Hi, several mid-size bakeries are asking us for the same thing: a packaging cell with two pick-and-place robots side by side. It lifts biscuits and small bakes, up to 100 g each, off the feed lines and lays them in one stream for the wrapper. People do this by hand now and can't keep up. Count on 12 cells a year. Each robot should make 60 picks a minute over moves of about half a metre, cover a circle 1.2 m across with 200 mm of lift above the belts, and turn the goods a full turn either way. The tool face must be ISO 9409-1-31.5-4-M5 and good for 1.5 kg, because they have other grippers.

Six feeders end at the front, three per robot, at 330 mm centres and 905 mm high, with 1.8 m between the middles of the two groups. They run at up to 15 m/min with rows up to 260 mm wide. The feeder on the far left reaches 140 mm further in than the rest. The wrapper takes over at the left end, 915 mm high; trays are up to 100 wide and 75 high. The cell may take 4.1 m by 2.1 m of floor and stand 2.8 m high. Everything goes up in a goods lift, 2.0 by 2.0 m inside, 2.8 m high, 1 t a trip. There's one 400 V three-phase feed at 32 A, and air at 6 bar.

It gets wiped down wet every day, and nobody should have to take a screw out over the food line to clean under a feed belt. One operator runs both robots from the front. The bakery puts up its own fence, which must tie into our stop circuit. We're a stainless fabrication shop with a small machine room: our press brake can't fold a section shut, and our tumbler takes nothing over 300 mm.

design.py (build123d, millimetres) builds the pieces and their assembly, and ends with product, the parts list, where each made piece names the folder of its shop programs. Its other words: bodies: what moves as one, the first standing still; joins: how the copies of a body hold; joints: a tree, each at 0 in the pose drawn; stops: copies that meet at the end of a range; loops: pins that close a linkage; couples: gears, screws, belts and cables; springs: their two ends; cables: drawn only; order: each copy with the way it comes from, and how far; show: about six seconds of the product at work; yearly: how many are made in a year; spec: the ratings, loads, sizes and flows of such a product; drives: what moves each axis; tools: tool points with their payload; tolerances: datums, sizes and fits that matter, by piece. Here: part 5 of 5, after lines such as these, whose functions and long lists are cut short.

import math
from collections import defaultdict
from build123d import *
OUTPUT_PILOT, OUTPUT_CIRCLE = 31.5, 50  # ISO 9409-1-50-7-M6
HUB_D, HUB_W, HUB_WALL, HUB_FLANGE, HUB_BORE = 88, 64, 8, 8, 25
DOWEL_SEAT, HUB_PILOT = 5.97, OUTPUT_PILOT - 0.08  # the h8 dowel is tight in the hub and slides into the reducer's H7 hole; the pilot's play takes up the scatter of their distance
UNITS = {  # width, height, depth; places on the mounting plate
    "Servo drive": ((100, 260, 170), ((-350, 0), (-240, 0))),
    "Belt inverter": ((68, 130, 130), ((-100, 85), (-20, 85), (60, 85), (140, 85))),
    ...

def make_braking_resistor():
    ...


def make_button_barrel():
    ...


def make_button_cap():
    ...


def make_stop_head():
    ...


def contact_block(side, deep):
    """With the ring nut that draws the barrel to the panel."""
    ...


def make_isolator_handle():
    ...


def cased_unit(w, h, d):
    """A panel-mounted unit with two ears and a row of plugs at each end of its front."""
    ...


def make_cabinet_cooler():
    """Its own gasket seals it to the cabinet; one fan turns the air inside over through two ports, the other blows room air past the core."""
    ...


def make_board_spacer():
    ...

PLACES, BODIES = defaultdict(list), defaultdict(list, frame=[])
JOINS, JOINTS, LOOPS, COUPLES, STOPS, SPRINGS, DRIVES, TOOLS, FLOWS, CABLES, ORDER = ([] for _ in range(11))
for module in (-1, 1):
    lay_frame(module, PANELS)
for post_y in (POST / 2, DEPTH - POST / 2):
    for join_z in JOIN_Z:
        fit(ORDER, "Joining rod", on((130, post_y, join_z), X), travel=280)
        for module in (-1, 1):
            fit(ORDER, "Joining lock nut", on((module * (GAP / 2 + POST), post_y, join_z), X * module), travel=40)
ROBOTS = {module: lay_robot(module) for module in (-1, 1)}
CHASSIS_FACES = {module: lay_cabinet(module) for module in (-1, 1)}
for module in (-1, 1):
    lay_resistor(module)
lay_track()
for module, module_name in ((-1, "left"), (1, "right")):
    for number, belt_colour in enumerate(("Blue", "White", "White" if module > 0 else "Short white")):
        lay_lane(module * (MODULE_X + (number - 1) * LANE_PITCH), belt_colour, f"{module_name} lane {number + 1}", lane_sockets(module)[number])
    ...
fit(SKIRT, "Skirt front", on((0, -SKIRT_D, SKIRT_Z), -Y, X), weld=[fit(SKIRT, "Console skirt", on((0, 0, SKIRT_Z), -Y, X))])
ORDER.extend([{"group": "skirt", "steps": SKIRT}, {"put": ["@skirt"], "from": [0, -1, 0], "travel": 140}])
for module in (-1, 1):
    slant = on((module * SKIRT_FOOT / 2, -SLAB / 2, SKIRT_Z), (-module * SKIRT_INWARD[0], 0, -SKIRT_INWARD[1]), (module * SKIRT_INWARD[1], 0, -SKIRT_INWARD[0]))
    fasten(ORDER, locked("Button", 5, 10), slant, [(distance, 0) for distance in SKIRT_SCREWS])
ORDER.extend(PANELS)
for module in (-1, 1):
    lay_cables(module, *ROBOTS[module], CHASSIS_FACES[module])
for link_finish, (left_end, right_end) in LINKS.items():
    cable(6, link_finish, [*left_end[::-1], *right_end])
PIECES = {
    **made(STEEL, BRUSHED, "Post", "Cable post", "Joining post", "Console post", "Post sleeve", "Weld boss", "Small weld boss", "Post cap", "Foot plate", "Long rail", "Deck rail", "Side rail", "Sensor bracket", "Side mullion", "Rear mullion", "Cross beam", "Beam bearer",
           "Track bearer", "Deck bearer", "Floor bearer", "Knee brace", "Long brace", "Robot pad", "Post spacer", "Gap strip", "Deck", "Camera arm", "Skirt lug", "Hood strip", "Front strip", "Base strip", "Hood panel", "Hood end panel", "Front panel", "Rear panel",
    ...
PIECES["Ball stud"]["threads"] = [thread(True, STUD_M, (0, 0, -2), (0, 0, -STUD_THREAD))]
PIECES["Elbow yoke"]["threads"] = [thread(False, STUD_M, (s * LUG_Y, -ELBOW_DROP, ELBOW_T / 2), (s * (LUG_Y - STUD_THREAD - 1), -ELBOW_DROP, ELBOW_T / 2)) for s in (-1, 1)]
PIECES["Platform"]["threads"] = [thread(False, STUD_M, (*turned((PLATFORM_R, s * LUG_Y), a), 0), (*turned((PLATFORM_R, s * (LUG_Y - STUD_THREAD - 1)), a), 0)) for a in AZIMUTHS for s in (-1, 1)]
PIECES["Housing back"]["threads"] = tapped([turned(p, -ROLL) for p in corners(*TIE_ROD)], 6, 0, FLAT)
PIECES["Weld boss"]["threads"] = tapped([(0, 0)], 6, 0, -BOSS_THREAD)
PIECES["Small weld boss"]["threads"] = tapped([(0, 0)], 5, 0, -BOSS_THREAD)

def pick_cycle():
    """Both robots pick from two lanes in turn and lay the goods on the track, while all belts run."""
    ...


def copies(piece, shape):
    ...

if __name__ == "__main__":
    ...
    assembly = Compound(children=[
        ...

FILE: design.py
        *copies("Black button", make_button_cap()),  # Black button
        *copies("Blue button", make_button_cap()),  # Blue button
        *copies("Red button", make_button_cap()),  # Red button
        *copies("Green button", make_button_cap()),  # Green button
        *copies("Stop barrel", make_button_barrel()),  # Stop barrel
        *copies("Stop contacts", contact_block(30, 42)),  # Stop contacts
        *copies("Emergency stop button", make_stop_head()),  # Emergency stop button
        *copies("Isolator handle", make_isolator_handle()),  # Isolator handle
        *copies("Isolator switch", contact_block(60, 60)),  # Isolator switch
        *copies("Servo drive", cased_unit(*UNITS["Servo drive"][0])),  # Servo drive
        *copies("Braking resistor", make_braking_resistor()),  # Braking resistor
        *copies("Belt inverter", cased_unit(*UNITS["Belt inverter"][0])),  # Belt inverter
        *copies("Motion controller", cased_unit(*UNITS["Motion controller"][0])),  # Motion controller
        *copies("Control supply", cased_unit(*UNITS["Control supply"][0])),  # Control supply
        *copies("Safety relay", cased_unit(*UNITS["Safety relay"][0])),  # Safety relay
        *copies("Main contactor", cased_unit(*UNITS["Main contactor"][0])),  # Main contactor
        *copies("Main breaker", cased_unit(*UNITS["Main breaker"][0])),  # Main breaker
        *copies("Cabinet cooler", make_cabinet_cooler()),  # Cabinet cooler
        *copies("Mains filter", cased_unit(*UNITS["Mains filter"][0])),  # Mains filter
        *copies("Fence terminals", cased_unit(*UNITS["Fence terminals"][0])),  # Fence terminals
        *copies("Board spacer", make_board_spacer()),  # Board spacer
    ])

product = {
    "name": "Twin delta robot pick-and-place packaging cell",
    "yearly": 12,
    "pieces": PIECES,
    "bodies": BODIES,
    "joins": JOINS,
    "joints": JOINTS,
    "loops": LOOPS,
    "couples": COUPLES,
    "stops": STOPS,
    "springs": SPRINGS,
    "drives": DRIVES,
    "tools": TOOLS,
    # 400 V 3-phase comes in by one gland and one lockable 32 A isolator, which makes both modules and the track dead.
    # In each cabinet a 16 A breaker, filter and contactor feed two double servo drives (6 A, 18 A peak) and the belt inverters (1.2 A each).
    # 24 V 20 A from the control supply, ahead of the contactor, feeds controller, safety relay, the drives' logic, screens, camera, sensors, valves and cooler: 10 A in all.
    # Drive 1 runs shoulders 1 and 2, drive 2 shoulder 3 and the rotation, each by one hybrid cable (4 x 1.5 mm2, brake pair, encoder pair); brakes take 24 V 0.8 A by way of the brake board.
    # The console's black button lifts its robot's three brakes while it is held (24 V 2.4 A, by the buttons' cable). It is in series with the contactor's second mirror contact, so it works only
    # with the drives off, and its second contact tells the safety relay if it sticks.
    # The two drives share their DC link, and drive 2's chopper feeds the braking resistor outside the cabinet; the resistor's cut-out is in series with the contactor's coil.
    # Each drum motor and its encoder hang on an inverter, a lane's by a plug. A fieldbus runs from the controller through all its inverters, and a green network cable joins the two controllers, which share the track's position.
    # Camera, screens, ejector and junction box hang on the controller: the product sensor looks down on the track.
    # Air at 6 bar passes the air unit to the ejector; the unit's dump valve and pressure switch hang on the safety relay, which reports to the controller.
    # Both stop buttons, two channels each, reach both safety relays, which stop the drives, then take their torque off, set the brakes, drop the contactors and dump the air.
    # Two of a relay's delayed contacts are the two channels of safe torque off, which a yellow lead of its own takes to each servo drive and each belt inverter; the others work contactor and dump valve.
    # The contactor's first mirror contact lies in the relay's feedback loop, by another yellow lead: if the contactor welds, the relay won't reset.
    # The cell is open: the doors or light curtains that the site must add go in series with the stop buttons, on the fence terminals in the right cabinet.
    # These are a pair for each channel and are delivered open, not bridged, so neither safety relay can reset until the site has wired them.
    # Supply plate, mounting plate, cabinet, lid and frame each have an earth screw of their own; the motors are earthed through their cables.
    "cables": CABLES,
    "order": ORDER,
    "tolerances": {
        "Arm hub": {"general": "ISO 2768-mK", "datums": [[0, HUB_D / 2 - HUB_WALL, HUB_W / 2], [0, HUB_PILOT / 2, HUB_W / 2 + 1]],  # pilot and dowel hole are cut in one set-up
                    "features": [{"at": [0, HUB_PILOT / 2, HUB_W / 2 + 1], "size": "js7"}, {"at": [OUTPUT_CIRCLE / 2, 0, (HUB_W - HUB_FLANGE) / 2], "size": "H6", "position": 0.02}]},
        "together": [["Head plate", "Robot pad"]],
    },
    "show": pick_cycle(),
    "spec": {"grams": 1935000, "size": [3680, None, 2506], "volts": 400, "watts": 7000, "flows": FLOWS},
}
